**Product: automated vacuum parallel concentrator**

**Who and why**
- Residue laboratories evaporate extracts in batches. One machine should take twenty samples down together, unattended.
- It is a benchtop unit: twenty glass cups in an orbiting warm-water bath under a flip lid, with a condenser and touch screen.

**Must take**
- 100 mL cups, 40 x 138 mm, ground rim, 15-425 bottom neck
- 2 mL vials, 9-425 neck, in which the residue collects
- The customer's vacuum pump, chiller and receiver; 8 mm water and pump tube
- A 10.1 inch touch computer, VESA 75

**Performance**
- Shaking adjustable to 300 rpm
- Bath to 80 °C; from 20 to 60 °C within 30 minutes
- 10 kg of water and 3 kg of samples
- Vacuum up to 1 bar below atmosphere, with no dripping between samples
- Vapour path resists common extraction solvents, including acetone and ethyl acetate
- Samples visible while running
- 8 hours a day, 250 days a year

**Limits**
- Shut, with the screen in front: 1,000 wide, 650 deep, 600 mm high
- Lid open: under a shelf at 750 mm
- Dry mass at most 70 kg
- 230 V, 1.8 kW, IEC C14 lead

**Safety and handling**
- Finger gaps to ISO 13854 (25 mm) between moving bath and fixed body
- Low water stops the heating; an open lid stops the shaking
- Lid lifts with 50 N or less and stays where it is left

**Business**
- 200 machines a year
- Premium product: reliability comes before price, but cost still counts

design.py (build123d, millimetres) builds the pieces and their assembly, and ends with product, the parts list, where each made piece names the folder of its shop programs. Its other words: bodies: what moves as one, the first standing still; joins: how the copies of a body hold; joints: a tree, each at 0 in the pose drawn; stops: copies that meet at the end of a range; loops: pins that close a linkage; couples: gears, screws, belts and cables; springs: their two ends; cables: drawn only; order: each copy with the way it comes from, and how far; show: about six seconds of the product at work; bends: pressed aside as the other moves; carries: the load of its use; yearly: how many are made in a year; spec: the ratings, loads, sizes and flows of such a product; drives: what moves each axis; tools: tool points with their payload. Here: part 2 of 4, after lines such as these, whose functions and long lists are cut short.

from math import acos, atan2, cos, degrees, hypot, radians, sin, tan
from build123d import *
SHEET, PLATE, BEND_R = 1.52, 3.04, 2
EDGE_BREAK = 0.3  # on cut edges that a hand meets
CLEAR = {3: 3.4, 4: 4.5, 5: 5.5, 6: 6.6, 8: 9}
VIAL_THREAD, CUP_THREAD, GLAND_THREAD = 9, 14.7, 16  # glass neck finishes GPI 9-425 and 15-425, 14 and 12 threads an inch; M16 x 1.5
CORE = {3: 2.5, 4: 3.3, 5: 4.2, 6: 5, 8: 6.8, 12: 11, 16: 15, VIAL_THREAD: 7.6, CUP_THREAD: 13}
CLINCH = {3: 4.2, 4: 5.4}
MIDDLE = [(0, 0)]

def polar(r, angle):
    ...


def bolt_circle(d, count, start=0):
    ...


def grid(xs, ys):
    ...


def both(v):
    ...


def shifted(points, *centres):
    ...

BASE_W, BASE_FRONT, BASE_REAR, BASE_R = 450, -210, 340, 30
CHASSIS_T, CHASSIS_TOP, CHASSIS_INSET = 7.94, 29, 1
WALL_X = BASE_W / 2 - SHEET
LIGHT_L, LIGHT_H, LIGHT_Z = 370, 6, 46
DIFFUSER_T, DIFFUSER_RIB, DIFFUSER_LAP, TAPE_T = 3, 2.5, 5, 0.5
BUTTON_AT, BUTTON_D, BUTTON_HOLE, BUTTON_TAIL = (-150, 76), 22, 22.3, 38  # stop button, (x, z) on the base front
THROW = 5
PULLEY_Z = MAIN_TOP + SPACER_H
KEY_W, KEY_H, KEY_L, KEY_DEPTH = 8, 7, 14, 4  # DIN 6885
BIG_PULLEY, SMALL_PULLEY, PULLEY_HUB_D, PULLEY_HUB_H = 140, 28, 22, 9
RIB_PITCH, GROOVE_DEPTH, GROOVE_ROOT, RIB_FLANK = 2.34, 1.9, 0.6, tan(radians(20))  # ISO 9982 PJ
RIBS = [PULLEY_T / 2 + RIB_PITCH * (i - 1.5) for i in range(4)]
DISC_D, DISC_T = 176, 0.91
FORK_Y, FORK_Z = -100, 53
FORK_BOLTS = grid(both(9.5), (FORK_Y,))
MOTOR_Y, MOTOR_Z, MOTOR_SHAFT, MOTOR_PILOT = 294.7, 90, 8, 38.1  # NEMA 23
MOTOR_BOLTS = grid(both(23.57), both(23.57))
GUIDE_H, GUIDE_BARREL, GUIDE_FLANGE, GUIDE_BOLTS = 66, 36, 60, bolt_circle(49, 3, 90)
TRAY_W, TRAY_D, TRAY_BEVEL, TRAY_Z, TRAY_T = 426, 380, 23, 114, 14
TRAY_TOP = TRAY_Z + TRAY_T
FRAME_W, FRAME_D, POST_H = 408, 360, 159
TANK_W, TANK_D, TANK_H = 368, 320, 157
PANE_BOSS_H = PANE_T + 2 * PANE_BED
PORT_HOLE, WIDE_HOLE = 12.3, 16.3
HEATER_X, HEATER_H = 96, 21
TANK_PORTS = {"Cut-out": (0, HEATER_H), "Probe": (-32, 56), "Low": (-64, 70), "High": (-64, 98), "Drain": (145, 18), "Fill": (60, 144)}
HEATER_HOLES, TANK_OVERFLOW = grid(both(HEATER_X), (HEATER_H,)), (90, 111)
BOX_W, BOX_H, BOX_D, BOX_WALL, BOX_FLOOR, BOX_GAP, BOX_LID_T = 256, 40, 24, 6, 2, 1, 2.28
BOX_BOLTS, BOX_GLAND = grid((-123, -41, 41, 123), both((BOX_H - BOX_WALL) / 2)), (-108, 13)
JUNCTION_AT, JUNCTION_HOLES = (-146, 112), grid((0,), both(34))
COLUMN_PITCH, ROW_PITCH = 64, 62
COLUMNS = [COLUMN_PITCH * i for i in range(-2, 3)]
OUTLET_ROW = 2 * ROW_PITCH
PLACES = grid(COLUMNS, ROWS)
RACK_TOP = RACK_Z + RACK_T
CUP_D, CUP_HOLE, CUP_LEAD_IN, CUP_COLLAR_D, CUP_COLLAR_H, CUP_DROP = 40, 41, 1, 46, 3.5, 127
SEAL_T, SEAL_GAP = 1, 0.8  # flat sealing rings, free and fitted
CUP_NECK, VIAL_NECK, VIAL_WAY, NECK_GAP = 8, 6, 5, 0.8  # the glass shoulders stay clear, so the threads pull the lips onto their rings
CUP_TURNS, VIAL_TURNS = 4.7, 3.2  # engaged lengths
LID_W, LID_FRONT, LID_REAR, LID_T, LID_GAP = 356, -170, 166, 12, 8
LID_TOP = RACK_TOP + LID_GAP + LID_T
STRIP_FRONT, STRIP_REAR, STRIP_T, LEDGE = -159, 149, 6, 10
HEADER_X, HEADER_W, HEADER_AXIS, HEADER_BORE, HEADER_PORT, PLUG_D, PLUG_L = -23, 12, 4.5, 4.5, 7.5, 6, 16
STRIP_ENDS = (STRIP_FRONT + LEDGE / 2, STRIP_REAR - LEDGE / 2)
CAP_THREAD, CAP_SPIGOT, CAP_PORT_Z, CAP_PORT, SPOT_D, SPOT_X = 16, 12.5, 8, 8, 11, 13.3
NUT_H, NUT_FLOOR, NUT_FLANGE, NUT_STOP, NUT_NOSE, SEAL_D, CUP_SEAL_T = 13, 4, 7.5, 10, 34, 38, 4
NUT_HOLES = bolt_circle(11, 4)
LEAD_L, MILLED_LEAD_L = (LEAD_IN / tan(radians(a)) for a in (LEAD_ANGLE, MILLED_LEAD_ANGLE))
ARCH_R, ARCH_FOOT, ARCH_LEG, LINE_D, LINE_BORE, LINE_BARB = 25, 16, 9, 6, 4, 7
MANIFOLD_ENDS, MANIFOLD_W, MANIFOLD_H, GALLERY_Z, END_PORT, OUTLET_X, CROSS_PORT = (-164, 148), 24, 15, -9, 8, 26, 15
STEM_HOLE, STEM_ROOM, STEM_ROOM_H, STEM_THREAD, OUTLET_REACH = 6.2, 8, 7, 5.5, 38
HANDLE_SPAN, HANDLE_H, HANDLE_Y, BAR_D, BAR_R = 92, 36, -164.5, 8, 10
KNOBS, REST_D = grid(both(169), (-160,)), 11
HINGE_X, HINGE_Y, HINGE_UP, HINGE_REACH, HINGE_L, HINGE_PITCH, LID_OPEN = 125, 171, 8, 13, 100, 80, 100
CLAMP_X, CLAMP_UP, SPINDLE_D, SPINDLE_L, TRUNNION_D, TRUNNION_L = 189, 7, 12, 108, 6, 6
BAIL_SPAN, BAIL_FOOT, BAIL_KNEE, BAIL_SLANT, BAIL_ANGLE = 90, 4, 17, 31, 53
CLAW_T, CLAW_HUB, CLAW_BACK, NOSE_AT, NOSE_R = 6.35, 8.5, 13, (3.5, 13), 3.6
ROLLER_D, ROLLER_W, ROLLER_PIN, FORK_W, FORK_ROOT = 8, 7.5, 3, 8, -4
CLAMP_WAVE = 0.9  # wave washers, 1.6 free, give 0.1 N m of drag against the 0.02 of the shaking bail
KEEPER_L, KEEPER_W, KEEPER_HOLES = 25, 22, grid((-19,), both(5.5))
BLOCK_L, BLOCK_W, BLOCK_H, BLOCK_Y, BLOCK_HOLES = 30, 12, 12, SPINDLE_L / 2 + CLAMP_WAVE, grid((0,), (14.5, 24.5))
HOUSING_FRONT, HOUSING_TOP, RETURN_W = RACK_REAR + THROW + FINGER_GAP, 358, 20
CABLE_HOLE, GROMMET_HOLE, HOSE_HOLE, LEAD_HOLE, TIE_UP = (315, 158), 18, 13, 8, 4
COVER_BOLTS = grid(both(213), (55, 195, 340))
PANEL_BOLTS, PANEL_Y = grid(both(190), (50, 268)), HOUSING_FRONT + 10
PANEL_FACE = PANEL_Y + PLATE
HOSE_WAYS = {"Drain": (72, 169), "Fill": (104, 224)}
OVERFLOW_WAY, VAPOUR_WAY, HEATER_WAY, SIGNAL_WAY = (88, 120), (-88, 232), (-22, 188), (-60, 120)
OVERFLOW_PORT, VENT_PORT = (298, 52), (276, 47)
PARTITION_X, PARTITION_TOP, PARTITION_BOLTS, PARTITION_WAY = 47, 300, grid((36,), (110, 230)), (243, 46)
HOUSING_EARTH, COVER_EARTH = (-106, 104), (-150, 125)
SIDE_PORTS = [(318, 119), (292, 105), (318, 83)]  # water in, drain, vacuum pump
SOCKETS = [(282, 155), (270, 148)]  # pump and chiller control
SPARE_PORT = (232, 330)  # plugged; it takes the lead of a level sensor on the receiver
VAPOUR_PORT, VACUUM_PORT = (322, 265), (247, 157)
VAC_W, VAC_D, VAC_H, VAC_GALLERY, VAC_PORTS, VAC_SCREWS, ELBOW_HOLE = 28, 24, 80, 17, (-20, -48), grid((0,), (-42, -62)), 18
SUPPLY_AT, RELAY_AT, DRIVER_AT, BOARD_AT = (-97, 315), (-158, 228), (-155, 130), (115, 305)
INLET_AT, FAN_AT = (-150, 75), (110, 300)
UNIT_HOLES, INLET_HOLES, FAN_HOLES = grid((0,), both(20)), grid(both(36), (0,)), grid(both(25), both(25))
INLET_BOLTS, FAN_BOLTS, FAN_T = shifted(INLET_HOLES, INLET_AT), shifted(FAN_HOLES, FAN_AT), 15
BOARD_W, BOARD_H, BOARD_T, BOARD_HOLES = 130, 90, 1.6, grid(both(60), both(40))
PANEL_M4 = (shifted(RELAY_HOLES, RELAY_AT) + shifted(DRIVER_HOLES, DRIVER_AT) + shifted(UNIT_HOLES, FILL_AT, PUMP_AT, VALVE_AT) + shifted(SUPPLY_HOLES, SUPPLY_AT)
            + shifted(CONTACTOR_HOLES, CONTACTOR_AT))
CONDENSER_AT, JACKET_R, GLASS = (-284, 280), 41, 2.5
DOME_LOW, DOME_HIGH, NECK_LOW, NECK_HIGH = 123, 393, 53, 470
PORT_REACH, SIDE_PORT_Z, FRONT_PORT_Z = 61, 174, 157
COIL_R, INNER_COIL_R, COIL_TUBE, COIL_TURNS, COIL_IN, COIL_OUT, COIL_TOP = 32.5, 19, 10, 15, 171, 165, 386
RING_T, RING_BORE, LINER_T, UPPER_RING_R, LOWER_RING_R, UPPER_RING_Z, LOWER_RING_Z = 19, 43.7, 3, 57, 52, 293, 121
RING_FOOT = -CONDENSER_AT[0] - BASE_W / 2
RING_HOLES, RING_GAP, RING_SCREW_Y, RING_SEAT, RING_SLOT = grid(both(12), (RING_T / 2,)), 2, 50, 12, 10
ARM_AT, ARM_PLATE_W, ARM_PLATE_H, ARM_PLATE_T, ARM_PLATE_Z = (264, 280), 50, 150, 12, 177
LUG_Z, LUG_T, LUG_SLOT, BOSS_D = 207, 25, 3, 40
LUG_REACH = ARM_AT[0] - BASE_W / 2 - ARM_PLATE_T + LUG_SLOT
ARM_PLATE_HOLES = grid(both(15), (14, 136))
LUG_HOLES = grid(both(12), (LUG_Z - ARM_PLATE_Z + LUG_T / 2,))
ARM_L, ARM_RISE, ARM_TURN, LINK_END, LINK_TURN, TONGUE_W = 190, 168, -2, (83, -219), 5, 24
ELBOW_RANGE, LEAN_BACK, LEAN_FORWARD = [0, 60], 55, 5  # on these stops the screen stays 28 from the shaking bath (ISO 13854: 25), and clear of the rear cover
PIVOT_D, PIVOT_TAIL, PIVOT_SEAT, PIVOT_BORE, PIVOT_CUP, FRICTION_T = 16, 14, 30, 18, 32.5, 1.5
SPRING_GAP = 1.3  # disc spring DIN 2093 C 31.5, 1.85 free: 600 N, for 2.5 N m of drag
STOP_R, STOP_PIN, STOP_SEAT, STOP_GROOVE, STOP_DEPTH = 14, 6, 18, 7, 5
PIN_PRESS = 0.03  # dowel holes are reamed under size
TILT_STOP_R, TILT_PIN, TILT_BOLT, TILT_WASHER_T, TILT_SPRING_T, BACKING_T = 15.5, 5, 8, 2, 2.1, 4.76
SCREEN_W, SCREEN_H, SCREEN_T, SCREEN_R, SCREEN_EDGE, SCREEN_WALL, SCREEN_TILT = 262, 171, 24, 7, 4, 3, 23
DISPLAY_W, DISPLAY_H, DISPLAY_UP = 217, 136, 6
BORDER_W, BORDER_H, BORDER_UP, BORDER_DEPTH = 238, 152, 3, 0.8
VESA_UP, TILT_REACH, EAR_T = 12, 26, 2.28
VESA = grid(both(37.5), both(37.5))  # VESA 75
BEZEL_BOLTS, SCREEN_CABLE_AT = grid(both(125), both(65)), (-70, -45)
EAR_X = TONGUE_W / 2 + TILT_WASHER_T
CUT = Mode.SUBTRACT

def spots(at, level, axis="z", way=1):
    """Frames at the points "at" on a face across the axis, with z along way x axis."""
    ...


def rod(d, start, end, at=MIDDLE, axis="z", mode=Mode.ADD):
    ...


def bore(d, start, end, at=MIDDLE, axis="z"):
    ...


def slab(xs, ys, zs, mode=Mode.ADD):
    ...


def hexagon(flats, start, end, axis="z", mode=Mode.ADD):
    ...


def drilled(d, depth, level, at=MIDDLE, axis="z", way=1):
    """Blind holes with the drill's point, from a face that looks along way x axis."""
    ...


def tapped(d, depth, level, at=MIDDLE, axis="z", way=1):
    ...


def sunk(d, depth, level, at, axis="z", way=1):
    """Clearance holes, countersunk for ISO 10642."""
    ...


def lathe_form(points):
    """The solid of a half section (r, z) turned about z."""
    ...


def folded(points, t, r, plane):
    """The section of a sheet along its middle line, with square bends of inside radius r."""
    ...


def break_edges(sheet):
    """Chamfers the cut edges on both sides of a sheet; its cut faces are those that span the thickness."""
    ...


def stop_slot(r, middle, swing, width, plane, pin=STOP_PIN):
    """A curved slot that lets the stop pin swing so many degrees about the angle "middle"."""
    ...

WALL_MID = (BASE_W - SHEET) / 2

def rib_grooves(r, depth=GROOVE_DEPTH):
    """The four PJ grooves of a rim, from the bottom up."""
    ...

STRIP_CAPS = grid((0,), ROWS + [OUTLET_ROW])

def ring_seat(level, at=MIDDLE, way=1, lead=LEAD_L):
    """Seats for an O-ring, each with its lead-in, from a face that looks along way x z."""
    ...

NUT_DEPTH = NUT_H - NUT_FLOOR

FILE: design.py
def make_seal_nut():
    with BuildPart() as p:
        add(lathe_form([(0, 0), (CUP_COLLAR_D / 2, 0, 0.5), (CUP_COLLAR_D / 2, -NUT_FLANGE, 0.5), (SEAL_D / 2, -NUT_FLANGE), (SEAL_D / 2, -NUT_STOP),
                        (NUT_NOSE / 2, -NUT_STOP), (NUT_NOSE / 2, -NUT_H, 1.5), (0, -NUT_H)]))
        ring_seat(0)
        bore(CORE[CAP_THREAD], -NUT_DEPTH, 0)
        bore(CAP_THREAD, 1.5 - NUT_DEPTH, 0)
        bore(3, -NUT_H, 0, NUT_HOLES)  # vapour ways, which also take a pin spanner
    return p.part


def make_column_header():
    middle = [(0, HEADER_AXIS)]
    with BuildPart() as p:
        slab(both(HEADER_W / 2), (STRIP_FRONT, STRIP_REAR), (0, HEADER_W))
        bore(HEADER_BORE, STRIP_FRONT, STRIP_REAR, middle, "y")
        bore(PLUG_D, STRIP_FRONT, STRIP_FRONT + PLUG_L, middle, "y")
        bore(PLUG_D, STRIP_REAR - PLUG_L, STRIP_REAR, middle, "y")
        drilled(CORE[6], HEADER_PORT + 1.5, HEADER_W, STRIP_CAPS[:-1])
        bore(6, HEADER_W - HEADER_PORT, HEADER_W, STRIP_CAPS[:-1])
        bore(STEM_ROOM, 0, STEM_ROOM_H, STRIP_CAPS[-1:])  # condensate runs down the drain stem into the manifold
        bore(STEM_HOLE, 0, HEADER_W, STRIP_CAPS[-1:])
        bore(4, 0, HEADER_W, grid((0,), STRIP_ENDS))
    return p.part


def make_header_plug():
    with BuildPart() as p:
        add(lathe_form([(0, 0), (PLUG_D / 2 + 0.04, 0), (PLUG_D / 2 + 0.04, PLUG_L, 0.3), (0, PLUG_L)]))
        bore(4, -PLUG_D, PLUG_D, [(0, LEDGE / 2)], "y")  # the header's screw pins it
    return p.part


DRAINS = grid([x + HEADER_X for x in COLUMNS], (0,))


def make_vapour_manifold():
    gallery, ports, (left, right) = [(0, GALLERY_Z)], grid(COLUMNS, (0,)), MANIFOLD_ENDS
    with BuildPart() as p:
        slab(MANIFOLD_ENDS, both(MANIFOLD_W / 2), (-MANIFOLD_H, 0))
        bore(CORE[8], left, right, gallery, "x")
        bore(8, left, left + END_PORT, gallery, "x")
        bore(8, right - END_PORT, right, gallery, "x")
        ring_seat(0, ports, lead=MILLED_LEAD_L)
        bore(CORE[CAP_THREAD], -NUT_DEPTH - 1, 0, ports)
        bore(CAP_THREAD, 1.5 - NUT_DEPTH, 0, ports)
        bore(6, GALLERY_Z, 0, DRAINS)
        tapped(8, END_PORT, MANIFOLD_W / 2, [(OUTLET_X, GALLERY_Z)], "y")
    return p.part


def bent_bar(points):
    with BuildPart() as p:
        with BuildLine() as path:
            FilletPolyline(*points, radius=BAR_R)
        with BuildSketch(Plane(points[0])):
            Circle(BAR_D / 2)
        sweep(path=path.line)
    return p.part


def make_lid_handle():
    x = HANDLE_SPAN / 2
    with BuildPart() as p:
        add(bent_bar([(-x, 0, 0), (-x, 0, HANDLE_H), (x, 0, HANDLE_H), (x, 0, 0)]))
        tapped(4, 10, 0, grid(both(x), (0,)), way=-1)
    return p.part


def make_rest_post():
    with BuildPart() as p:
        add(lathe_form([(2.5, 0), (REST_D / 2, 0), (REST_D / 2, LID_GAP, 0.4), (2.5, LID_GAP)]))
    return p.part


RISER_HOLES = grid(both(HINGE_PITCH / 2), (0,))


def make_hinge_riser():
    with BuildPart() as p:
        slab(both(HINGE_L / 2), both(6), (0, LID_GAP + LID_T))
        bore(CLEAR[4], 0, LID_GAP + LID_T, RISER_HOLES)
    return p.part


def make_clamp_bail():
    y, (up, out) = BAIL_SPAN / 2, polar(BAIL_SLANT, BAIL_ANGLE)
    return bent_bar([(0, -y, -BAIL_FOOT), (0, -y, BAIL_KNEE), (out, -y, BAIL_KNEE + up), (out, y, BAIL_KNEE + up), (0, y, BAIL_KNEE), (0, y, -BAIL_FOOT)])


def make_clamp_spindle():
    r, trunnion, z = SPINDLE_D / 2, TRUNNION_D / 2 - 0.03, SPINDLE_L / 2
    with BuildPart() as p:
        add(lathe_form([(0, -z - TRUNNION_L), (trunnion, -z - TRUNNION_L, 0.5), (trunnion, -z), (r, -z, 0.5), (r, z, 0.5), (trunnion, z), (trunnion, z + TRUNNION_L, 0.5), (0, z + TRUNNION_L)]))
        bore(BAR_D + 0.1, -r, r, grid((0,), both(BAIL_SPAN / 2)), "y")
    return p.part


def make_clamp_claw():
    jaw, throat = NOSE_AT[1] + NOSE_R, NOSE_AT[0] + ROLLER_D / 2 + 0.5
    with BuildPart() as p:
        with BuildSketch() as face:
            Polygon((0, 0), (CLAW_BACK, 0), (CLAW_BACK, jaw + 5), (-10, jaw + 5), (-10, jaw), (throat, jaw), (throat, 7), (0, 7), align=None)
            for corner, r in (((CLAW_BACK, jaw + 5), 6), ((-10, jaw + 5), 3), ((-10, jaw), 1.5), ((throat, jaw), 2.5)):
                fillet(face.vertices().sort_by_distance(corner)[0], r)
            Circle(CLAW_HUB)
            fillet(face.vertices().sort_by_distance((throat, 7))[0], 2)
            Circle(SPINDLE_D / 2 + 0.05, mode=CUT)
        extrude(amount=CLAW_T / 2, both=True)
    return p.part


def make_clamp_keeper():
    with BuildPart() as p:
        slab((-KEEPER_L, NOSE_AT[0]), both(KEEPER_W / 2), both(NOSE_R))
        rod(2 * NOSE_R, *both(KEEPER_W / 2), [(NOSE_AT[0], 0)], "y")
        with BuildSketch():
            with Locations((FORK_ROOT + KEEPER_L / 2, 0)):
                RectangleRounded(KEEPER_L, FORK_W, 3.5)
        extrude(amount=NOSE_R, both=True, mode=CUT)
        bore(ROLLER_PIN - PIN_PRESS, *both(KEEPER_W / 2), [(NOSE_AT[0], 0)], "y")
        sunk(4, 2 * NOSE_R, NOSE_R, KEEPER_HOLES)
    return p.part


def make_clamp_block():
    with BuildPart() as p:
        slab(both(BLOCK_W / 2), (0, BLOCK_L), (0, BLOCK_H))
        drilled(TRUNNION_D, TRUNNION_L + 2, 0, [(0, CLAMP_UP)], "y", -1)
        sunk(4, BLOCK_H, BLOCK_H, BLOCK_HOLES)
    return p.part


# ---------------------------------------------------------------- rear housing

RETURN_Y = BASE_REAR - 1.5 * SHEET
HOUSING_LINE = [(RETURN_W - BASE_W / 2, RETURN_Y), (-WALL_MID, RETURN_Y), (-WALL_MID, HOUSING_FRONT + SHEET / 2),
                (WALL_MID, HOUSING_FRONT + SHEET / 2), (WALL_MID, RETURN_Y), (BASE_W / 2 - RETURN_W, RETURN_Y)]
RING_BOLTS = shifted(RING_HOLES, (CONDENSER_AT[1], LOWER_RING_Z), (CONDENSER_AT[1], UPPER_RING_Z))
ARM_BOLTS = shifted(ARM_PLATE_HOLES, (ARM_AT[1], ARM_PLATE_Z))
VAC_BOLTS = shifted(VAC_SCREWS, VACUUM_PORT)


def make_rear_housing():
    front, left, right = (HOUSING_FRONT, HOUSING_FRONT + SHEET), (-BASE_W / 2, -WALL_X), (WALL_X, BASE_W / 2)
    with BuildPart() as p:
        extrude(folded(HOUSING_LINE, SHEET, BEND_R, Plane.XY.offset(CHASSIS_TOP)), HOUSING_TOP - SHEET - CHASSIS_TOP)
        with BuildSketch(Plane.XZ.offset(-HOUSING_FRONT)):
            with Locations((0, CHASSIS_TOP)):
                RectangleRounded(140, 120, 8)  # belt and base wiring
        extrude(amount=-SHEET, mode=CUT)
        break_edges(p)
        bore(PORT_HOLE, *front, [*HOSE_WAYS.values(), VAPOUR_WAY, SIGNAL_WAY], "y")
        bore(WIDE_HOLE, *front, [OVERFLOW_WAY, HEATER_WAY], "y")
        bore(7.1, *front, PANEL_BOLTS, "y")
        bore(CLINCH[4], RETURN_Y - 1, RETURN_Y + 1, COVER_BOLTS, "y")
        bore(PORT_HOLE, *left, [VAPOUR_PORT, VENT_PORT], "x")
        bore(ELBOW_HOLE, *left, [VACUUM_PORT], "x")  # the elbow passes the sheet, and seals on the block
        bore(LEAD_HOLE, *left, [SPARE_PORT], "x")
        bore(CLEAR[5], *left, RING_BOLTS, "x")
        bore(CLEAR[4], *left, VAC_BOLTS, "x")
        bore(PORT_HOLE, *right, SIDE_PORTS, "x")
        bore(WIDE_HOLE, *right, [OVERFLOW_PORT], "x")
        bore(5.2, *right, SOCKETS, "x")
        bore(GROMMET_HOLE, *right, [CABLE_HOLE], "x")
        bore(CLEAR[6], *right, ARM_BOLTS, "x")
    return p.part


COVER_LINE = [(HOUSING_FRONT, HOUSING_TOP - SHEET / 2), (BASE_REAR - SHEET / 2, HOUSING_TOP - SHEET / 2), (BASE_REAR - SHEET / 2, CHASSIS_TOP + 0.5)]


def make_rear_cover():  # its back
    back = (BASE_REAR - SHEET, BASE_REAR)
    with BuildPart() as p:
        extrude(folded(COVER_LINE, SHEET, BEND_R, Plane.YZ), BASE_W / 2, both=True)
        for x in both(BASE_W / 2):
            slab((x - RETURN_W - 1, x + RETURN_W + 1), (BASE_REAR - 4, BASE_REAR), (HOUSING_TOP - 4, HOUSING_TOP), CUT)  # the bend clears the housing's corners
        with BuildSketch(Plane.XZ.offset(-BASE_REAR)):
            with Locations(*shifted(grid((0,), range(-18, 19, 6)), FAN_AT)):
                SlotOverall(42, 4)
        extrude(amount=SHEET, mode=CUT)
        break_edges(p)
        slab((INLET_AT[0] - 29, INLET_AT[0] + 29), back, (INLET_AT[1] - 14.5, INLET_AT[1] + 14.5), CUT)
        bore(CLEAR[4], *back, COVER_BOLTS + [COVER_EARTH], "y")
        bore(CLEAR[3], *back, INLET_BOLTS + FAN_BOLTS, "y")
    return p.part


def make_equipment_panel():
    with BuildPart() as p:
        with BuildSketch():
            with Locations((0, 197)):
                RectangleRounded(398, 314, 4)
            with Locations((0, 128)):
                RectangleRounded(240, 244, 10, mode=CUT)
        extrude(amount=PLATE)
        bore(CLEAR[4], 0, PLATE, PANEL_BOLTS)
        bore(4.2, 0, PLATE, shifted(BOARD_HOLES, BOARD_AT))
        bore(CLINCH[4], 0, PLATE, PANEL_M4)
    return p.part


PARTITION_Y = HOUSING_FRONT + 1.5 * SHEET + 1
PARTITION_LINE = [(PARTITION_X - 18, PARTITION_Y), (PARTITION_X, PARTITION_Y), (PARTITION_X, BASE_REAR - 3)]


def make_partition():  # keeps the water side, which drains through the chassis, from mains and motor
    across = (0, PARTITION_X + SHEET)
    with BuildPart() as p:
        extrude(folded(PARTITION_LINE, SHEET, BEND_R, Plane.XY.offset(CHASSIS_TOP + 0.5)), PARTITION_TOP - CHASSIS_TOP - 0.5)
        slab(across, (HOUSING_FRONT, PANEL_FACE + 1.5), (245, PARTITION_TOP), CUT)
        slab(across, (MOTOR_Y - 46, BASE_REAR), (CHASSIS_TOP, CHASSIS_TOP + PLATE + 1), CUT)
        slab(across, (HOUSING_FRONT, PARTITION_Y + 4), (CHASSIS_TOP, 95), CUT)
        bore(CLEAR[4], HOUSING_FRONT, PARTITION_Y + SHEET, PARTITION_BOLTS, "y")
        bore(HOSE_HOLE, *across, [PARTITION_WAY], "x")
    return p.part


def make_control_board():
    with BuildPart() as p:
        slab(both(BOARD_W / 2), both(BOARD_H / 2), (0, BOARD_T))
        bore(3.2, 0, BOARD_T, BOARD_HOLES)
    return p.part


VAC_TOP = VAC_D / 2
VAC_BOTTOM = VAC_TOP - VAC_H


def make_vacuum_block():
    gallery = [(VAC_GALLERY, 0)]
    with BuildPart() as p:
        slab((0, VAC_W), both(VAC_D / 2), (VAC_BOTTOM, VAC_TOP))
        drilled(CORE[8], -VAC_BOTTOM, VAC_BOTTOM, gallery, way=-1)
        bore(8, VAC_BOTTOM, VAC_BOTTOM + 10, gallery)
        drilled(CORE[12], VAC_GALLERY + 4, 0, axis="x", way=-1)
        bore(12, 0, 11, axis="x")
        tapped(8, CROSS_PORT, VAC_D / 2, grid((VAC_GALLERY,), VAC_PORTS), "y")
        tapped(4, 8, 0, VAC_SCREWS, "x", -1)
    return p.part


def make_lower_ring():
    with BuildPart() as p:
        with BuildSketch() as plan:
            Circle(LOWER_RING_R)
            Rectangle(RING_FOOT, 44, align=(Align.MIN, Align.CENTER))
            fillet(plan.vertices().group_by(Axis.X)[-2], 6)
            Circle(RING_BORE, mode=CUT)
        extrude(amount=RING_T)
        tapped(5, 10, RING_FOOT, RING_HOLES, "x")
    return p.part


RING_SCREWS = grid(both(RING_SCREW_Y), (RING_T / 2,))
RING_SLOTS = grid(both(RING_SCREW_Y + RING_SLOT), (RING_T / 2,))


def make_ring_saddle():
    with BuildPart() as p:
        with BuildSketch() as plan:
            with Locations((RING_GAP / 2, 0)):
                Rectangle(RING_FOOT - RING_GAP / 2, 2 * UPPER_RING_R, align=(Align.MIN, Align.CENTER))
            fillet(plan.vertices().group_by(Axis.X)[-1], 35)
            Circle(RING_BORE, mode=CUT)
        extrude(amount=RING_T)
        tapped(5, 10, RING_FOOT, RING_HOLES, "x")
        tapped(4, 12, RING_GAP / 2, RING_SCREWS, "x", -1)
    return p.part


def make_ring_strap():
    with BuildPart() as p:
        rod(2 * UPPER_RING_R, 0, RING_T)
        bore(2 * RING_BORE, 0, RING_T)
        split(bisect_by=Plane.YZ.offset(-RING_GAP / 2), keep=Keep.BOTTOM)
        bore(CLEAR[4], -UPPER_RING_R, 0, RING_SCREWS, "x")
        with BuildSketch(Plane.YZ.offset(-RING_SEAT)):
            with Locations(*RING_SLOTS):
                RectangleRounded(3 * RING_SLOT, RING_SLOT, 4.9)
        extrude(amount=-UPPER_RING_R, mode=CUT)
    return p.part


LINER_ANGLE = 174


def make_ring_liner():
    with BuildPart() as p:
        with BuildSketch(Plane.XZ):
            with Locations((RING_BORE - LINER_T, 0)):
                Rectangle(LINER_T, RING_T, align=Align.MIN)
        revolve(axis=Axis.Z, revolution_arc=LINER_ANGLE)
    return p.part


# ---------------------------------------------------------------- screen arm

SLOT_Y = (LUG_Z - ARM_PLATE_Z - 0.05, LUG_Z - ARM_PLATE_Z + LUG_T + 0.05)


def make_arm_plate():
    with BuildPart() as p:
        with BuildSketch():
            RectangleRounded(ARM_PLATE_W, ARM_PLATE_H, 6, align=(Align.CENTER, Align.MIN))
        extrude(amount=ARM_PLATE_T)
        slab(both(ARM_PLATE_W), SLOT_Y, (ARM_PLATE_T - LUG_SLOT, ARM_PLATE_T), CUT)
        bore(6, 0, ARM_PLATE_T, ARM_PLATE_HOLES)
        sunk(6, ARM_PLATE_T, 0, LUG_HOLES, way=-1)
    return p.part


def make_backing_plate():
    with BuildPart() as p:
        with BuildSketch():
            RectangleRounded(104, ARM_PLATE_H, 6, align=(Align.CENTER, Align.MIN))
        extrude(amount=BACKING_T)
        bore(CLEAR[6], 0, BACKING_T, ARM_PLATE_HOLES)
    return p.part


def make_arm_lug():
    with BuildPart() as p:
        rod(BOSS_D, 0, LUG_T)
        slab((-LUG_REACH, 0), both(BOSS_D / 2), (0, LUG_T))
        bore(PIVOT_D, 0, LUG_T)
        bore(PIVOT_CUP, 0, LUG_T - PIVOT_BORE)
        extrude(stop_slot(STOP_R, 180 + ARM_TURN, 180, STOP_GROOVE, Plane.XY.offset(LUG_T - STOP_DEPTH)), STOP_DEPTH, dir=(0, 0, 1), mode=CUT)
        tapped(6, 13, -LUG_REACH, [(y, LUG_T / 2) for y, _ in LUG_HOLES], "x", -1)
    return p.part


ARM_ROWS = [(0, 29, 32, 38), (0.3, 66, 37, 48), (0.7, 112, 35, 44), (1, 144, 30, 36)]  # share of the length, height, width, depth
LOW_BOSS_H, HIGH_BOSS_H = 72, 66


def arm_casting(stock=0):
    """The arm as cast, parted at x = 0, with stock on the two pivot faces."""
    r, crown = BOSS_D / 2, 0.7
    with BuildPart() as p:
        for share, z, w, h in ARM_ROWS:
            with BuildSketch(Plane.XZ.offset(share * ARM_L)):
                with Locations((0, z)):
                    Ellipse(w / 2, h / 2)
        loft()
        for place, h in ((Location(), LOW_BOSS_H), (Pos(0, -ARM_L, ARM_RISE) * Rot(180, 0, 0), HIGH_BOSS_H)):
            with Locations(place * Rot(0, 0, 90)):
                add(lathe_form([(0, -stock - crown * bool(stock)), (r, -stock), (r, h, 3), (0, h + crown)]))
        fillet([e for e in p.edges().filter_by(GeomType.BSPLINE) if e.length < 0.8 * ARM_L], 4)
    return p.part


def make_screen_arm():
    with BuildPart() as p:
        add(arm_casting())
        chamfer(p.faces().filter_by(Axis.Z).edges(), EDGE_BREAK)
        for level, y, way in ((0, 0, -1), (ARM_RISE, -ARM_L, 1)):
            bore(PIVOT_TAIL, level, level - way * (PIVOT_SEAT + 1), [(0, y)])
            drilled(PIVOT_TAIL - 0.2, PIVOT_SEAT + 1.6, level, [(0, y)], way=way)
            drilled(STOP_PIN - PIN_PRESS, STOP_SEAT + 1, level, [(0, y + STOP_R)], way=way)
    return p.part


PIVOT_L = FRICTION_T + PIVOT_BORE + SPRING_GAP


def make_pivot_pin():
    r, tail = PIVOT_D / 2 - 0.03, PIVOT_TAIL / 2 + 0.02
    with BuildPart() as p:
        add(lathe_form([(0, -PIVOT_SEAT), (tail, -PIVOT_SEAT, 0.6), (tail, 0), (r, 0), (r, PIVOT_L, 0.5), (0, PIVOT_L)]))
        tapped(6, 12, PIVOT_L)
    return p.part


def make_friction_washer():  # the stop pin keys it to the arm
    with BuildPart() as p:
        add(washer(PIVOT_D + 0.4, BOSS_D - 1, FRICTION_T))
        bore(STOP_PIN + 0.4, 0, FRICTION_T, [(0, STOP_R)])
    return p.part


TILT_AT, TILT_PIN_AT = [(LINK_END[1], LUG_T / 2)], [(LINK_END[1] + TILT_STOP_R, LUG_T / 2)]


def make_screen_link():
    x, y = LINK_END
    knee = (x, y + 45)
    with BuildPart() as p:
        with BuildSketch() as plan:
            with Locations((knee[0] / 2, knee[1] / 2)):
                SlotCenterToCenter(hypot(*knee), TONGUE_W, rotation=degrees(atan2(knee[1], knee[0])))
            with Locations(knee):
                Rectangle(TONGUE_W, 45 + LUG_T / 2, align=(Align.CENTER, Align.MAX))
            fillet(plan.vertices().sort_by_distance((x - TONGUE_W / 2, knee[1] - 4))[0], 20)
            Circle(BOSS_D / 2)
            fillet([v for v in plan.vertices() if abs(hypot(v.X, v.Y) - BOSS_D / 2) < 0.01 and v.Y < -1], 12)
        extrude(amount=LUG_T)
        bore(PIVOT_D, 0, LUG_T)
        bore(PIVOT_CUP, PIVOT_BORE, LUG_T)
        slot = stop_slot(STOP_R, 90 + ARM_TURN - LINK_TURN - sum(ELBOW_RANGE) / 2, ELBOW_RANGE[1] - ELBOW_RANGE[0], STOP_GROOVE, Plane.XY)
        extrude(slot, STOP_DEPTH, dir=(0, 0, 1), mode=CUT)
        bore(TILT_BOLT + 0.1, x - TONGUE_W, x + TONGUE_W, TILT_AT, "x")
        bore(TILT_PIN - PIN_PRESS, x - TONGUE_W, x + TONGUE_W, TILT_PIN_AT, "x")
    return p.part


EAR_LINE = [(EAR_X + EAR_T / 2, -22), (EAR_X + EAR_T / 2, TILT_REACH - EAR_T / 2), (46, TILT_REACH - EAR_T / 2)]
EAR_R = 2.5


def make_tilt_bracket():
    with BuildPart() as p:
        extrude(folded(EAR_LINE, EAR_T, EAR_R, Plane.XZ), 45, both=True)
        with BuildSketch(Plane.YZ):
            Polygon((-45, TILT_REACH), (-45, 12), (-14, -22), (14, -22), (45, 12), (45, TILT_REACH), align=None)
        extrude(amount=50, mode=Mode.INTERSECT)
        bore(TILT_BOLT + 0.2, 0, 20, axis="x")
        slot = stop_slot(TILT_STOP_R, (LEAN_BACK - LEAN_FORWARD) / 2 - 90, LEAN_BACK + LEAN_FORWARD, TILT_PIN + 0.8, Plane.YZ, TILT_PIN)
        extrude(slot, 20, dir=(1, 0, 0), mode=CUT)
        bore(CLEAR[4], 0, TILT_REACH, VESA)
    return p.part


def make_screen_bezel():
    with BuildPart() as p:
        with BuildSketch():
            RectangleRounded(SCREEN_W, SCREEN_H, SCREEN_R)
        extrude(amount=SCREEN_T)
        fillet(p.edges().group_by(Axis.Z)[-1], SCREEN_EDGE)
        with BuildSketch():
            RectangleRounded(SCREEN_W - 24, SCREEN_H - 10, 7)
        extrude(amount=SCREEN_T - SCREEN_WALL, mode=CUT)
        with BuildSketch():
            with Locations((0, DISPLAY_UP)):
                RectangleRounded(DISPLAY_W, DISPLAY_H, 1.8)  # round corners
        extrude(amount=SCREEN_T, mode=CUT)
        with BuildSketch(Plane.XY.offset(SCREEN_T)):
            with Locations((0, BORDER_UP)):
                RectangleRounded(BORDER_W, BORDER_H, 3.5)  # sunken border round the display
        extrude(amount=-BORDER_DEPTH, mode=CUT)
        tapped(3, 9, 0, BEZEL_BOLTS, way=-1)
    return p.part


def make_screen_back():
    with BuildPart() as p:
        with BuildSketch():
            RectangleRounded(SCREEN_W, SCREEN_H, SCREEN_R)
            with Locations(*grid(range(60, 101, 10), (30,))):
                SlotOverall(50, 4, rotation=90, mode=CUT)
        extrude(amount=PLATE)
        bore(CLEAR[4], 0, PLATE, shifted(VESA, (0, VESA_UP)))
        bore(CLEAR[3], 0, PLATE, BEZEL_BOLTS)
        bore(20, 0, PLATE, [SCREEN_CABLE_AT])
    return p.part


# ---------------------------------------------------------------- bought parts

KEY_SIZE = {3: 2.5, 4: 3, 5: 4, 6: 5, 8: 6}
SMALL_KEY = {3: 2, 4: 2.5, 5: 3, 6: 4, 8: 5}


def cap_screw(d, length):
    head = {3: 5.5, 4: 7, 5: 8.5, 6: 10, 8: 13}[d] / 2
    with BuildPart() as p:
        add(lathe_form([(0, -length), (d / 2, -length, 0.1 * d), (d / 2, 0), (head, 0), (head, d, 0.1 * d), (0, d)]))
        hexagon(KEY_SIZE[d], 0.45 * d, d, mode=CUT)
    return p.part


def button_screw(d, length):
    with BuildPart() as p:
        with BuildSketch(Plane.XZ):
            with BuildLine():
                Polyline((0.38 * d, 0.55 * d), (0, 0.55 * d), (0, -length), (0.4 * d, -length), (d / 2, 0.1 * d - length), (d / 2, 0), (0.95 * d, 0), (0.95 * d, 0.08 * d))
                ThreePointArc((0.95 * d, 0.08 * d), (0.71 * d, 0.37 * d), (0.38 * d, 0.55 * d))
            make_face()
        revolve(axis=Axis.Z)
        hexagon(0.6 * d, 0.2 * d, d, mode=CUT)
    return p.part


def sunk_screw(d, length):
    with BuildPart() as p:
        add(lathe_form([(0, -length), (d / 2, -length, 0.1 * d), (d / 2, -0.62 * d), (1.12 * d, 0), (0, 0)]))
        hexagon(SMALL_KEY[d], -0.44 * d, 0, mode=CUT)
    return p.part


def set_screw(d, length):
    with BuildPart() as p:
        add(lathe_form([(0, -length), (d / 2, -length, 0.12 * d), (d / 2, 0), (0, 0)]))
        hexagon(d / 2, -0.45 * d, 0, mode=CUT)
    return p.part


def nut(d, flats, h, insert=0):
    with BuildPart() as p:
        hexagon(flats, 0, h)
        if insert:
            rod(0.9 * flats, h, h + insert)
        bore(d, 0, h + insert)
    return p.part


def washer(inner, outer, t):
    with BuildPart() as p:
        rod(outer, 0, t)
        bore(inner, 0, t)
    return p.part


def make_clamp_wave_washer():
    return lathe_form([(3.2, 0), (6, CLAMP_WAVE - 0.5), (6, CLAMP_WAVE), (3.2, 0.5)])


def make_pivot_spring():
    return lathe_form([(8.15, SPRING_GAP - 0.8), (15.75, 0), (15.75, 0.8), (8.15, SPRING_GAP)])


def dowel(d, length, edge=0.4):
    return lathe_form([(0, 0), (d / 2, 0, edge), (d / 2, length, edge), (0, length)])


def bearing(inner, outer, width):
    """The inner and the outer ring."""
    split_r = (inner + 0.32 * (outer - inner)) / 2
    return (lathe_form([(inner / 2, 0, 0.3), (split_r, 0), (split_r, width), (inner / 2, width, 0.3)]),
            lathe_form([(split_r + 0.1, 0), (outer / 2, 0, 0.3), (outer / 2, width, 0.3), (split_r + 0.1, width)]))


def clinch_nut(d):
    shank, body = CLINCH[d] / 2, {3: 6.35, 4: 7.9}[d] / 2
    return lathe_form([(d / 2, -0.9), (shank, -0.9), (shank, 0), (body, 0), (body, d / 2), (d / 2, d / 2)])


def make_foot():
    with BuildPart() as p:
        add(lathe_form([(0, 0), (14, 0, 1), (14, 6), (6, 12), (4, 12), (4, 34, 0.6), (0, 34)]))
    return p.part


def make_shaft_key():
    with BuildPart() as p:
        with BuildSketch(Plane.YZ):
            SlotOverall(KEY_L, KEY_W, rotation=90)
        extrude(amount=KEY_H)
    return p.part

def make_belt():
    big, small, back = BIG_PULLEY / 2, SMALL_PULLEY / 2, 1.3
    wrap = degrees(acos((big - small) / MOTOR_Y))
    low, high = RIBS[0] - RIB_PITCH / 2, RIBS[-1] + RIB_PITCH / 2
    (a, b), (c, d) = [polar(big, 90 + w) for w in both(wrap)], shifted([polar(small, 90 + w) for w in both(wrap)], (0, MOTOR_Y))
    with BuildPart() as p:
        with BuildLine() as path:
            ThreePointArc(a, (0, -big), b)
            Line(b, d)
            ThreePointArc(d, (0, MOTOR_Y + small), c)
            Line(c, a)
        with BuildSketch(Plane.XZ.rotated((0, 0, 90 - wrap))):
            Polygon((big + back, low), (big, low), *rib_grooves(big, 1.5), (big, high), (big + back, high), align=None)
        sweep(path=path.line)
    return p.part


def make_motor():
    with BuildPart() as p:
        with BuildSketch():
            RectangleRounded(57, 57, 4)
        extrude(amount=5)
        rod(56, 5, 95)
        rod(MOTOR_PILOT, -1.6, 0)
        bore(5, 0, 5, MOTOR_BOLTS)
        bore(MOTOR_SHAFT + 0.06, -2, 90)
        bore(31, 15, 75)
    return p.part


def make_motor_rotor():
    with BuildPart() as p:
        rod(MOTOR_SHAFT, PULLEY_Z - MOTOR_Z, 89.9)
        rod(30, 15.1, 74.9)
        slab(both(4), (3.5, 5), (PULLEY_Z - MOTOR_Z, -4), CUT)
    return p.part


INSERT_H = 12


def make_soft_post():
    """A straight silicone post between two M6 inserts, as the throw leans it."""
    with BuildPart() as p:
        for x, z in ((0, INSERT_H), (-THROW, TRAY_Z - CHASSIS_TOP - INSERT_H)):
            with BuildSketch(Plane((x, 0, z))):
                Circle(10)
        loft()
    return p.part


def make_post_insert():
    return lathe_form([(0, -INSERT_H), (10, -INSERT_H), (10, 0), (3, 0), (3, -10), (0, -10)])


def make_speed_fork():
    with BuildPart() as p:
        slab(both(13), both(4), (0, 3))
        slab(both(4), (-4, 23), (0, 15))
        slab(both(4), (9, 23), (5, 10), CUT)
        bore(3.2, 0, 3, shifted(FORK_BOLTS, (0, -FORK_Y)))
    return p.part


def light_strip(length):
    with BuildPart() as p:
        slab(both(length / 2), both(5), (0, 3))
    return p.part


def make_heater():
    wall, r = TANK_D / 2 - SHEET, HEATER_X / 3
    back = wall - r - 24  # the middle loop lies 1 mm before the cut-out's nose
    with BuildPart() as p:
        with BuildLine() as path:
            for x0, x1, y0, y1 in ((-3 * r, -r, wall, -ROW_PITCH), (-r, r, -ROW_PITCH, back), (r, 3 * r, back, -ROW_PITCH)):
                Line((x0, y0), (x0, y1))
                ThreePointArc((x0, y1), (x0 + r, y1 + (r if y1 > y0 else -r)), (x1, y1))
            Line((HEATER_X, -ROW_PITCH), (HEATER_X, wall))
        with BuildSketch(Plane((-HEATER_X, wall, 0), z_dir=(0, 1, 0))):
            Circle(4)
        sweep(path=path.line)
        for d, start, end in ((18, -3, 0), (12, 0, 10), (9, 10, 20)):
            rod(d, wall + start, wall + end, grid(both(HEATER_X), (0,)), "y")
    return p.part


TAIL, KNEE_UP, KNEE_REACH = 20, 12, 24


def wall_unit(nose, tail=8, way=0, socket=0, bush=12):
    """A unit on a fine-threaded bush: its nose (d, length) stands before the wall at z = 0, its tail behind the nut."""
    with BuildPart() as p:
        z = 5
        hexagon(bush + 5, 0, z)
        rod(bush, -10, 0)
        rod(tail, -TAIL, -10)
        for d, length in nose:
            rod(d, z, z + length)
            z += length
        if way:
            bore(way, -TAIL, z)
        if socket:
            bore(socket, z - 2 * socket, z)
    return p.part


def wall_elbow(barb, way, bush=12, tail=True):
    """A bulkhead elbow: one barb lies along the wall, toward x; the other, if it has a tail, stands behind the nut."""
    with BuildPart() as p:
        hexagon(bush + 5, 0, 3)
        rod(bush, -10, 0)
        rod(barb + 4, 0, KNEE_UP + barb / 2 + 1.5)
        rod(barb, 0, KNEE_REACH, [(0, KNEE_UP)], "x")
        if tail:
            rod(barb, -TAIL, -10)
        bore(way, -TAIL, KNEE_UP + way / 2 + 0.5)
        bore(way - 0.1, 0, KNEE_REACH, [(0, KNEE_UP)], "x")
    return p.part


PLUG_UP, PLUG_REACH = 13, 30


def panel_socket(bush):
    with BuildPart() as p:
        rod(bush + 6, 0, 4)
        rod(bush, -10, 10)
        rod(bush - 3, -16, -10)
    return p.part


def angled_plug(d, bush):
    with BuildPart() as p:
        rod(d, 4, PLUG_UP + d / 2 - 1)
        rod(d - 5, 0, PLUG_REACH, [(0, PLUG_UP)], "x")
        bore(bush, 4, 10)
    return p.part


GLAND_TOP = 22


def make_cable_gland():
    with BuildPart() as p:
        rod(GLAND_THREAD, -BOX_WALL, 0)
        hexagon(19, 0, 4)
        rod(18, 4, GLAND_TOP)
        bore(8, -BOX_WALL, GLAND_TOP)
    return p.part


def make_stop_button():
    with BuildPart() as p:
        rod(30, 0, 3)
        rod(BUTTON_D, -10, 0)
        rod(BUTTON_D - 2, -BUTTON_TAIL, -10)
        rod(18, 3, 12)
        rod(30, 12, 24)
    return p.part


def hose_clip(barb):
    with BuildPart() as p:
        rod(barb + 4.5, -8, -2)
        slab(both(2), (0, barb / 2 + 4), (-8, -2))
        bore(barb, -8, -2)
    return p.part


def weld_stud():
    return lathe_form([(0, 0), (3, 0), (3, 1), (2, 1), (2, 12), (0, 12)])


STUD_FLANGE = 0.8


def weld_boss(outer, d, h):
    r, flange = outer / 2, outer / 2 + 1
    return lathe_form([(0, 0), (flange, 0), (flange, STUD_FLANGE), (r, STUD_FLANGE), (r, h), (d / 2, h), (d / 2, h - 2 * d), (0, h - 2 * d)])


def make_cup():
    r, neck, lip, turns, bottom = CUP_D / 2, CUP_THREAD / 2, CORE[CUP_THREAD] / 2 - 0.1, -CUP_DROP - NECK_GAP - CUP_TURNS, -CUP_DROP - CUP_NECK
    return lathe_form([(r - 2, CUP_COLLAR_H), (CUP_COLLAR_D / 2, CUP_COLLAR_H), (CUP_COLLAR_D / 2, 0), (r, 0), (r, -CUP_DROP, 1.5), (neck, -CUP_DROP),
                       (neck, turns), (lip, turns), (lip, bottom), (3, bottom), (3, 1 - CUP_DROP), (r - 2, 10 - CUP_DROP)])


def make_vial():
    neck, turns = VIAL_THREAD / 2, NECK_GAP + VIAL_TURNS
    return lathe_form([(0, -26), (5.8, -26, 0.8), (5.8, 0), (neck, 0), (neck, turns), (3.7, turns), (3.7, VIAL_NECK), (2.6, VIAL_NECK), (2.6, -1), (4.8, -3), (4.8, -25), (0, -25)])


def o_ring(inner, cord):
    with BuildPart() as p:
        Torus((inner + cord) / 2, cord / 2)
    return p.part


FITTING_STUB, FITTING_WAY = 5 + SEAL_GAP, 3
STEM_L = SEAL_GAP + HEADER_W + STRIP_T + STEM_THREAD


def make_cap_elbow():
    """Its barb swivels on the stud, so it points up however the thread ends."""
    x, seat = HEADER_X + 2 * ARCH_R - SPOT_X - SEAL_GAP, ARCH_FOOT - CAP_PORT_Z
    with BuildPart() as p:
        rod(6, -FITTING_STUB, 0, axis="x")
        hexagon(9, 0, 5, "x")
        rod(8.6, 5, x + 4.5, axis="x")
        rod(7, 0, seat, [(x, 0)])
        rod(LINE_BORE, seat, seat + LINE_BARB, [(x, 0)])
        bore(FITTING_WAY, 0, seat + LINE_BARB, [(x, 0)])
        bore(3.5, -FITTING_STUB, x + 2, axis="x")
    return p.part


def barbed_fitting(stub, eye=0):
    """The warmed tube is pushed onto its barb; a long stub has an eye at the floor of the header's bore."""
    seat = ARCH_FOOT - HEADER_W - SEAL_GAP
    with BuildPart() as p:
        rod(6, -stub, 0)
        hexagon(9, 0, seat)
        rod(LINE_BORE, seat, seat + LINE_BARB)
        bore(FITTING_WAY, -stub, seat + LINE_BARB)
        if eye:
            bore(eye, -3, 3, [(0, HEADER_AXIS - HEADER_BORE / 2 - HEADER_W - SEAL_GAP)], "y")
    return p.part


def make_vapour_tube():
    with BuildPart() as p:
        with BuildLine(Plane.XZ) as path:
            Line((0, 0), (0, ARCH_LEG))
            ThreePointArc((0, ARCH_LEG), (ARCH_R, ARCH_LEG + ARCH_R), (2 * ARCH_R, ARCH_LEG))
            Line((2 * ARCH_R, ARCH_LEG), (2 * ARCH_R, 0))
        with BuildSketch():
            Circle(LINE_D / 2)
            Circle(LINE_BORE / 2, mode=CUT)
        sweep(path=path.line)
    return p.part


def screw_in_unit(d, length, way=0):
    """A nipple, sensor or valve on an M8 stub."""
    with BuildPart() as p:
        rod(8, -7, 0)
        hexagon(11, 0, 5)
        rod(d, 5, 5 + length)
        if way:
            bore(way, -7, 5 + length)
    return p.part


def make_manifold_plug():
    with BuildPart() as p:
        rod(8, -7, 0)
        rod(11.5, 0, 3)
        hexagon(4, -1, 3, mode=CUT)
    return p.part


def make_vapour_elbow():
    with BuildPart() as p:
        add(screw_in_unit(9.5, OUTLET_REACH))
        rod(8, -KNEE_REACH, 0, [(0, OUTLET_REACH)], "x")
        bore(5.5, -7, OUTLET_REACH + 3.5)
        bore(6, -KNEE_REACH, 0, [(0, OUTLET_REACH)], "x")
    return p.part


def make_lid_knob():
    with BuildPart() as p:
        add(lathe_form([(0, -19), (2.5, -19, 0.5), (2.5, 0), (6, 0), (6, 9), (11, 9, 1), (11, 18, 1.5), (0, 18)]))
        bore(5, 9, 18, bolt_circle(24.5, 6, 30))
    return p.part


BARREL_END = 36  # the middle knuckle holds the two springs


def hinge_leaf(way, knuckles):
    with BuildPart() as p:
        slab(both(HINGE_L / 2), sorted((way * 8.2, way * 19)), (-HINGE_UP, -3))
        for xs in knuckles:
            rod(16, *xs, axis="x")
            slab(xs, sorted((0, way * 9)), (-HINGE_UP, -3))
        sunk(4, 5, -3, grid(both(HINGE_PITCH / 2), (way * HINGE_REACH,)))
    return p.part


def make_hinge_base():
    with BuildPart() as p:
        add(hinge_leaf(1, [both(BARREL_END)]))
        rod(6, *both(HINGE_L / 2), axis="x")
    return p.part


def make_hinge_flap():
    with BuildPart() as p:
        add(hinge_leaf(-1, [(-HINGE_L / 2, -BARREL_END - 0.05), (BARREL_END + 0.05, HINGE_L / 2)]))
        with Locations(*[Rot(LID_OPEN, 0, 0) * Pos(x, 6, 0) for x in both(HINGE_L / 2 - 3)]):
            Box(6, 12, 6)  # stop lugs
        bore(6.04, *both(HINGE_L / 2), axis="x")
    return p.part


def boxed_unit(w, h, depth, holes, ear=2, hole=4.5):
    """A cased unit on a base plate that reaches out to its screws."""
    x, y = (max(abs(q[i]) for q in holes) + 5 for i in (0, 1))
    with BuildPart() as p:
        slab(both(max(w / 2, x)), both(max(h / 2, y)), (0, ear))
        slab(both(w / 2), both(h / 2), (0, depth))
        bore(hole, 0, depth, holes)
    return p.part


BARB_X, BARB_UP, BARB_OUT = -38, 9, 32
BARBS = grid(both(BARB_UP), (BARB_OUT,))


def fluid_unit(depth):
    with BuildPart() as p:
        add(boxed_unit(48, 30, depth, UNIT_HOLES))
        rod(6, BARB_X, -24, BARBS, "x")
        bore(4, BARB_X, -20, BARBS, "x")
    return p.part


VENT_BARB, VENT_REACH = (-5, VENT_PORT[0] - VACUUM_PORT[0] - VAC_D / 2 - SEAL_GAP), 21


def make_vent_valve():
    with BuildPart() as p:
        add(screw_in_unit(22, 26))
        rod(6, 0, VENT_REACH, [VENT_BARB], "y")
        bore(4, 6, VENT_REACH, [VENT_BARB], "y")
    return p.part


def make_mains_inlet():
    with BuildPart() as p:
        slab(both(41), both(17), (0, 3))
        slab(both(28.7), both(14.2), (-35, 0))
        slab((-26, -2), both(8.5), (-14, 3), CUT)  # IEC C14
        for x, y in ((-21, 2), (-14, -2), (-7, 2)):
            slab((x - 1, x + 1), (y - 2, y + 2), (-14, -1))
        slab((12, 25), both(10), (3, 6))
        bore(CLEAR[3], 0, 3, INLET_HOLES)
    return p.part


def make_fan():
    with BuildPart() as p:
        with BuildSketch():
            RectangleRounded(60, 60, 4)
            Circle(28, mode=CUT)
            Circle(13)
            with PolarLocations(20, 4, 45):
                Rectangle(18, 3)
        extrude(amount=FAN_T)
        bore(3.6, 0, FAN_T, FAN_HOLES)
    return p.part


def grommet(inner, hole, outer, wall=SHEET):
    way, r, lip = inner / 2, hole / 2, outer / 2
    return lathe_form([(way, -1.5), (lip, -1.5, 1), (lip, 0), (r, 0), (r, wall), (lip, wall), (lip, wall + 1.5, 1), (way, wall + 1.5)])


def make_hole_plug():
    r = LEAD_HOLE / 2
    with BuildPart() as p:
        add(lathe_form([(0, 2), (5.5, 2, 1), (5.5, 0), (r, 0), (r, -SHEET), (r + 0.35, -SHEET), (r - 0.4, -6), (r - 0.9, -6), (r - 0.9, 0), (0, 0)]))
        slab(both(0.6), both(r + 1), (-6, 0), CUT)
        slab(both(r + 1), both(0.6), (-6, 0), CUT)
    return p.part


def make_cable_clamp():
    with BuildPart() as p:
        slab(both(5.5), both(4), (0, 1.5))
        slab(both(3), both(2), (0, TIE_UP + 2.5))
        bore(3, -2, 2, [(0, TIE_UP)], "y")
    return p.part


STRAP_SHARE, STRAP_Z, STRAP_W, STRAP_H = ARM_ROWS[2]
SLEEVE_D, ARM_SLOPE = 13, (0, -1, 0.6)
STRAP_AT = ((STRAP_W + SLEEVE_D) / 2, -STRAP_SHARE * ARM_L, STRAP_Z)


def make_arm_cable_tie():
    with BuildPart() as p:
        with BuildSketch(Plane.XZ.offset(STRAP_SHARE * ARM_L)) as band:
            for t, mode in ((1, Mode.ADD), (0, CUT)):
                with BuildSketch(mode=Mode.PRIVATE) as held:
                    with Locations((0, STRAP_Z)):
                        Ellipse(STRAP_W / 2 + t, STRAP_H / 2 + t)
                        SlotCenterPoint((STRAP_AT[0] / 2, 0), (STRAP_AT[0], 0), SLEEVE_D + 1 + 2 * t)
                add(held.sketch, mode=mode)
        extrude(band.sketch, 4, dir=ARM_SLOPE, both=True)
    return p.part


def make_diffuser_tape():
    with BuildPart() as p:
        with BuildSketch():
            RectangleRounded(LIGHT_L + 2 * DIFFUSER_LAP, LIGHT_H + 2 * DIFFUSER_LAP, 3)
            SlotOverall(LIGHT_L + 0.5, LIGHT_H + 0.5, mode=CUT)
        extrude(amount=TAPE_T)
    return p.part


COIL_ENDS = [(COIL_R, COIL_IN), (-INNER_COIL_R, COIL_OUT)]


def make_condenser():
    """The jacket; a riser inside the coils takes the vacuum from the top down to the front port."""
    with BuildPart() as p:
        for wall, mode in ((0, Mode.ADD), (GLASS, CUT)):
            with BuildSketch(Plane.XZ.rotated((0, 0, 135))):
                with Locations((0, (DOME_LOW + DOME_HIGH) / 2)):
                    SlotCenterToCenter(DOME_HIGH - DOME_LOW, 2 * (JACKET_R - wall), rotation=90)
                for d, low, high in ((14, NECK_LOW, DOME_LOW), (18, DOME_HIGH, NECK_HIGH)):
                    with Locations((0, (low + high) / 2)):
                        Rectangle(d - 2 * wall, high - low)
                split(bisect_by=Plane.YZ)
            revolve(axis=Axis.Z, mode=mode)
        rod(14, -PORT_REACH, 3 - JACKET_R, [(0, SIDE_PORT_Z)], "x")
        bore(9, -PORT_REACH, 5 - JACKET_R, [(0, SIDE_PORT_Z)], "x")
        rod(14, -PORT_REACH, 3 - JACKET_R, [(0, FRONT_PORT_Z)], "y")
        rod(10, 3 - JACKET_R, 0, [(0, FRONT_PORT_Z)], "y")
        rod(14, FRONT_PORT_Z - 8, DOME_HIGH + 12)
        bore(10, FRONT_PORT_Z - 6, DOME_HIGH + 12)
        bore(7, -PORT_REACH, 0, [(0, FRONT_PORT_Z)], "y")
        bore(COIL_TUBE + 0.1, 0, PORT_REACH, COIL_ENDS, "y")
    return p.part


def make_condenser_coil():
    """Coolant climbs the outer coil and comes down the inner one, half a turn at a time."""
    halves = 2 * COIL_TURNS
    rise = [(COIL_R, COIL_IN + (COIL_TOP - COIL_IN) * i / halves) for i in range(halves + 1)]
    fall = [(INNER_COIL_R, COIL_TOP - (COIL_TOP - COIL_OUT) * i / halves) for i in range(halves + 1)]
    points = [(r * (-1) ** i, 0, z) for i, (r, z) in enumerate(rise + fall)]
    start, end = [(x, PORT_REACH, z) for x, z in COIL_ENDS]
    with BuildPart() as p:
        with BuildLine() as path:
            Line(start, points[0])
            for i, (a, b) in enumerate(zip(points, points[1:])):
                TangentArc(a, b, tangent=(0, -(-1) ** i, 0))
            Line(points[-1], end)
        with BuildSketch(Plane(start, z_dir=(0, 1, 0))):
            Circle(COIL_TUBE / 2)
        sweep(path=path.line)
    return p.part


def port_cap(thread, d, h, hole=0):
    with BuildPart() as p:
        add(lathe_form([(thread / 2, 0), (d / 2, 0, 0.5), (d / 2, h, 1), (hole / 2, h), (hole / 2, h - 3), (thread / 2, h - 3)]))
        bore(1.6, 0, h, bolt_circle(d + 0.6, 16, 10))
    return p.part


def make_port_nipple():
    return lathe_form([(3.5, 0), (6.3, 0), (6.3, 2), (5, 2), (5, 6), (6.5, 6), (5.5, 11), (6.5, 11), (5.5, 16), (6.5, 16), (5, 20), (3.5, 20)])


ELBOW_UP, ELBOW_REACH = 11, 24


def make_vacuum_elbow():
    with BuildPart() as p:
        rod(12, -10, 0)
        rod(16, 0, ELBOW_UP + 7)
        rod(10, -ELBOW_REACH, 0, [(0, ELBOW_UP)], "x")
        bore(8, -10, ELBOW_UP + 4)
        bore(7, -ELBOW_REACH, 0, [(0, ELBOW_UP)], "x")
    return p.part


def make_touch_computer():
    with BuildPart() as p:
        with BuildSketch():
            with Locations((0, 4)):
                RectangleRounded(230, 148, 5)
        extrude(amount=SCREEN_T - SCREEN_WALL - 0.4)
        rod(16, -12, 0, [SCREEN_CABLE_AT])
        bore(4, 0, 7, shifted(VESA, (0, VESA_UP)))
    return p.part


# ---------------------------------------------------------------- places

UPRIGHT, FLIP = Rot(90, 0, 0), Rot(180, 0, 0)
BATH = Pos(-THROW, 0, 0)
TANK, LID = BATH * Pos(0, 0, TRAY_TOP), BATH * Pos(0, 0, LID_TOP)
MOTOR, CONDENSER = Pos(0, MOTOR_Y, 0), Pos(*CONDENSER_AT, 0)
GUIDE_TOP, DISC_Z, TANK_INNER = CHASSIS_TOP + GUIDE_H, PULLEY_Z - DISC_T, TANK_D / 2 - SHEET
CORNERS = [Pos(x, y, 0) * Rot(0, 0, a) for (x, y), a in zip(grid(both(FRAME_W / 2), both(FRAME_D / 2)), (0, 90, 270, 180))]
SIDES = [Location(), Rot(0, 0, 180)]
CLAMPS = [BATH * side * Pos(CLAMP_X, 0, RACK_TOP + CLAMP_UP) for side in SIDES]
OUTLETS = grid(COLUMNS, (OUTLET_ROW,))
CAPS = PLACES + OUTLETS
HINGES = spots(grid(both(HINGE_X), (HINGE_Y,)), HINGE_UP)
MANIFOLD_Z = GALLERY_Z - STRIP_T
VAC_BLOCK = Pos(-WALL_X, *VACUUM_PORT)
GLASS_PORTS = [CONDENSER * s for s in spots([(0, SIDE_PORT_Z)], -PORT_REACH, "x", -1) + spots([(0, FRONT_PORT_Z)], -PORT_REACH, "y", -1) + spots(MIDDLE, NECK_LOW, way=-1)]
ARM = Pos(*ARM_AT, LUG_Z + LUG_T + FRICTION_T) * Rot(0, 0, ARM_TURN)
PIVOTS = [ARM * Rot(0, 180, 0), ARM * Pos(0, -ARM_L, ARM_RISE)]
LINK = PIVOTS[1] * Pos(0, 0, FRICTION_T) * Rot(0, 0, LINK_TURN - ARM_TURN)
TILT = LINK * Pos(*LINK_END, LUG_T / 2) * Rot(90 - SCREEN_TILT, 0, 0)
SCREEN = TILT * Pos(0, -VESA_UP, TILT_REACH)
EAR_OUT = EAR_X + EAR_T


def put(shape, frames, on=Location()):
    return [on * frame * shape for frame in frames]


def in_tank(*names):
    return [TANK * s for s in spots([TANK_PORTS[n] for n in names], TANK_INNER, "y", -1)]


def on_wall(at, level, turn):
    """On a wall that faces the front, with x turned so many degrees from the right toward the top."""
    return spots([at], level, "y", -1)[0] * Rot(0, 0, turn)


def behind_tank(at, turn=0):
    return TANK * spots([at], TANK_D / 2, "y")[0] * Rot(0, 0, -turn)


# Frames at the tips of barbs and plugs have z along the hose or cable that leaves there.
KNEE_TIP, TAIL_TIP, PLUG_TIP = spots([(0, KNEE_UP)], KNEE_REACH, "x")[0] * Rot(0, 0, 90), Pos(0, 0, -TAIL) * FLIP, spots([(0, PLUG_UP)], PLUG_REACH, "x")[0]
TANK_ELBOWS, TANK_SPILL = [behind_tank(TANK_PORTS["Drain"], 90), behind_tank(TANK_PORTS["Fill"])], behind_tank(TANK_OVERFLOW, 180)
WALL_ELBOWS = [on_wall(HOSE_WAYS["Drain"], HOUSING_FRONT, 90), on_wall(HOSE_WAYS["Fill"], HOUSING_FRONT, 0)]
WALL_SPILL, WALL_VAPOUR, SIGNAL_PLUG = (on_wall(at, HOUSING_FRONT, 180) for at in (OVERFLOW_WAY, VAPOUR_WAY, SIGNAL_WAY))
HEATER_PLUG, VENT_ELBOW = on_wall(HEATER_WAY, HOUSING_FRONT, 90), spots([VENT_PORT], -WALL_X, "x")[0] * Rot(0, 0, 90)
RIGHT_PORTS, SPILL_PORT, UNION = spots(SIDE_PORTS, BASE_W / 2, "x"), spots([OVERFLOW_PORT], BASE_W / 2, "x")[0], spots([VAPOUR_PORT], -BASE_W / 2, "x", -1)[0]
BOX, JUNCTION = behind_tank((0, HEATER_H)), behind_tank(JUNCTION_AT) * Pos(0, 0, PANE_BOSS_H)
GLAND = BOX * spots([BOX_GLAND], -BOX_H / 2, "y", -1)[0]
# Faces of the screwed vacuum ports; each fitting stands on a flat sealing ring.
SEALED, SEAL_SEAT = Pos(0, 0, SEAL_GAP), Pos(0, 0, (SEAL_GAP - SEAL_T) / 2)
ELBOW_SEATS, FITTING_SEATS = [LID * Pos(x + SPOT_X, y, CAP_PORT_Z) for x, y in CAPS], [LID * s for s in spots(shifted(CAPS, (HEADER_X, 0)), HEADER_W)]
PLUG_SEATS = [LID * spots([(OUTLET_ROW, MANIFOLD_Z)], x, "x", way)[0] for x, way in zip(MANIFOLD_ENDS, both(1))]
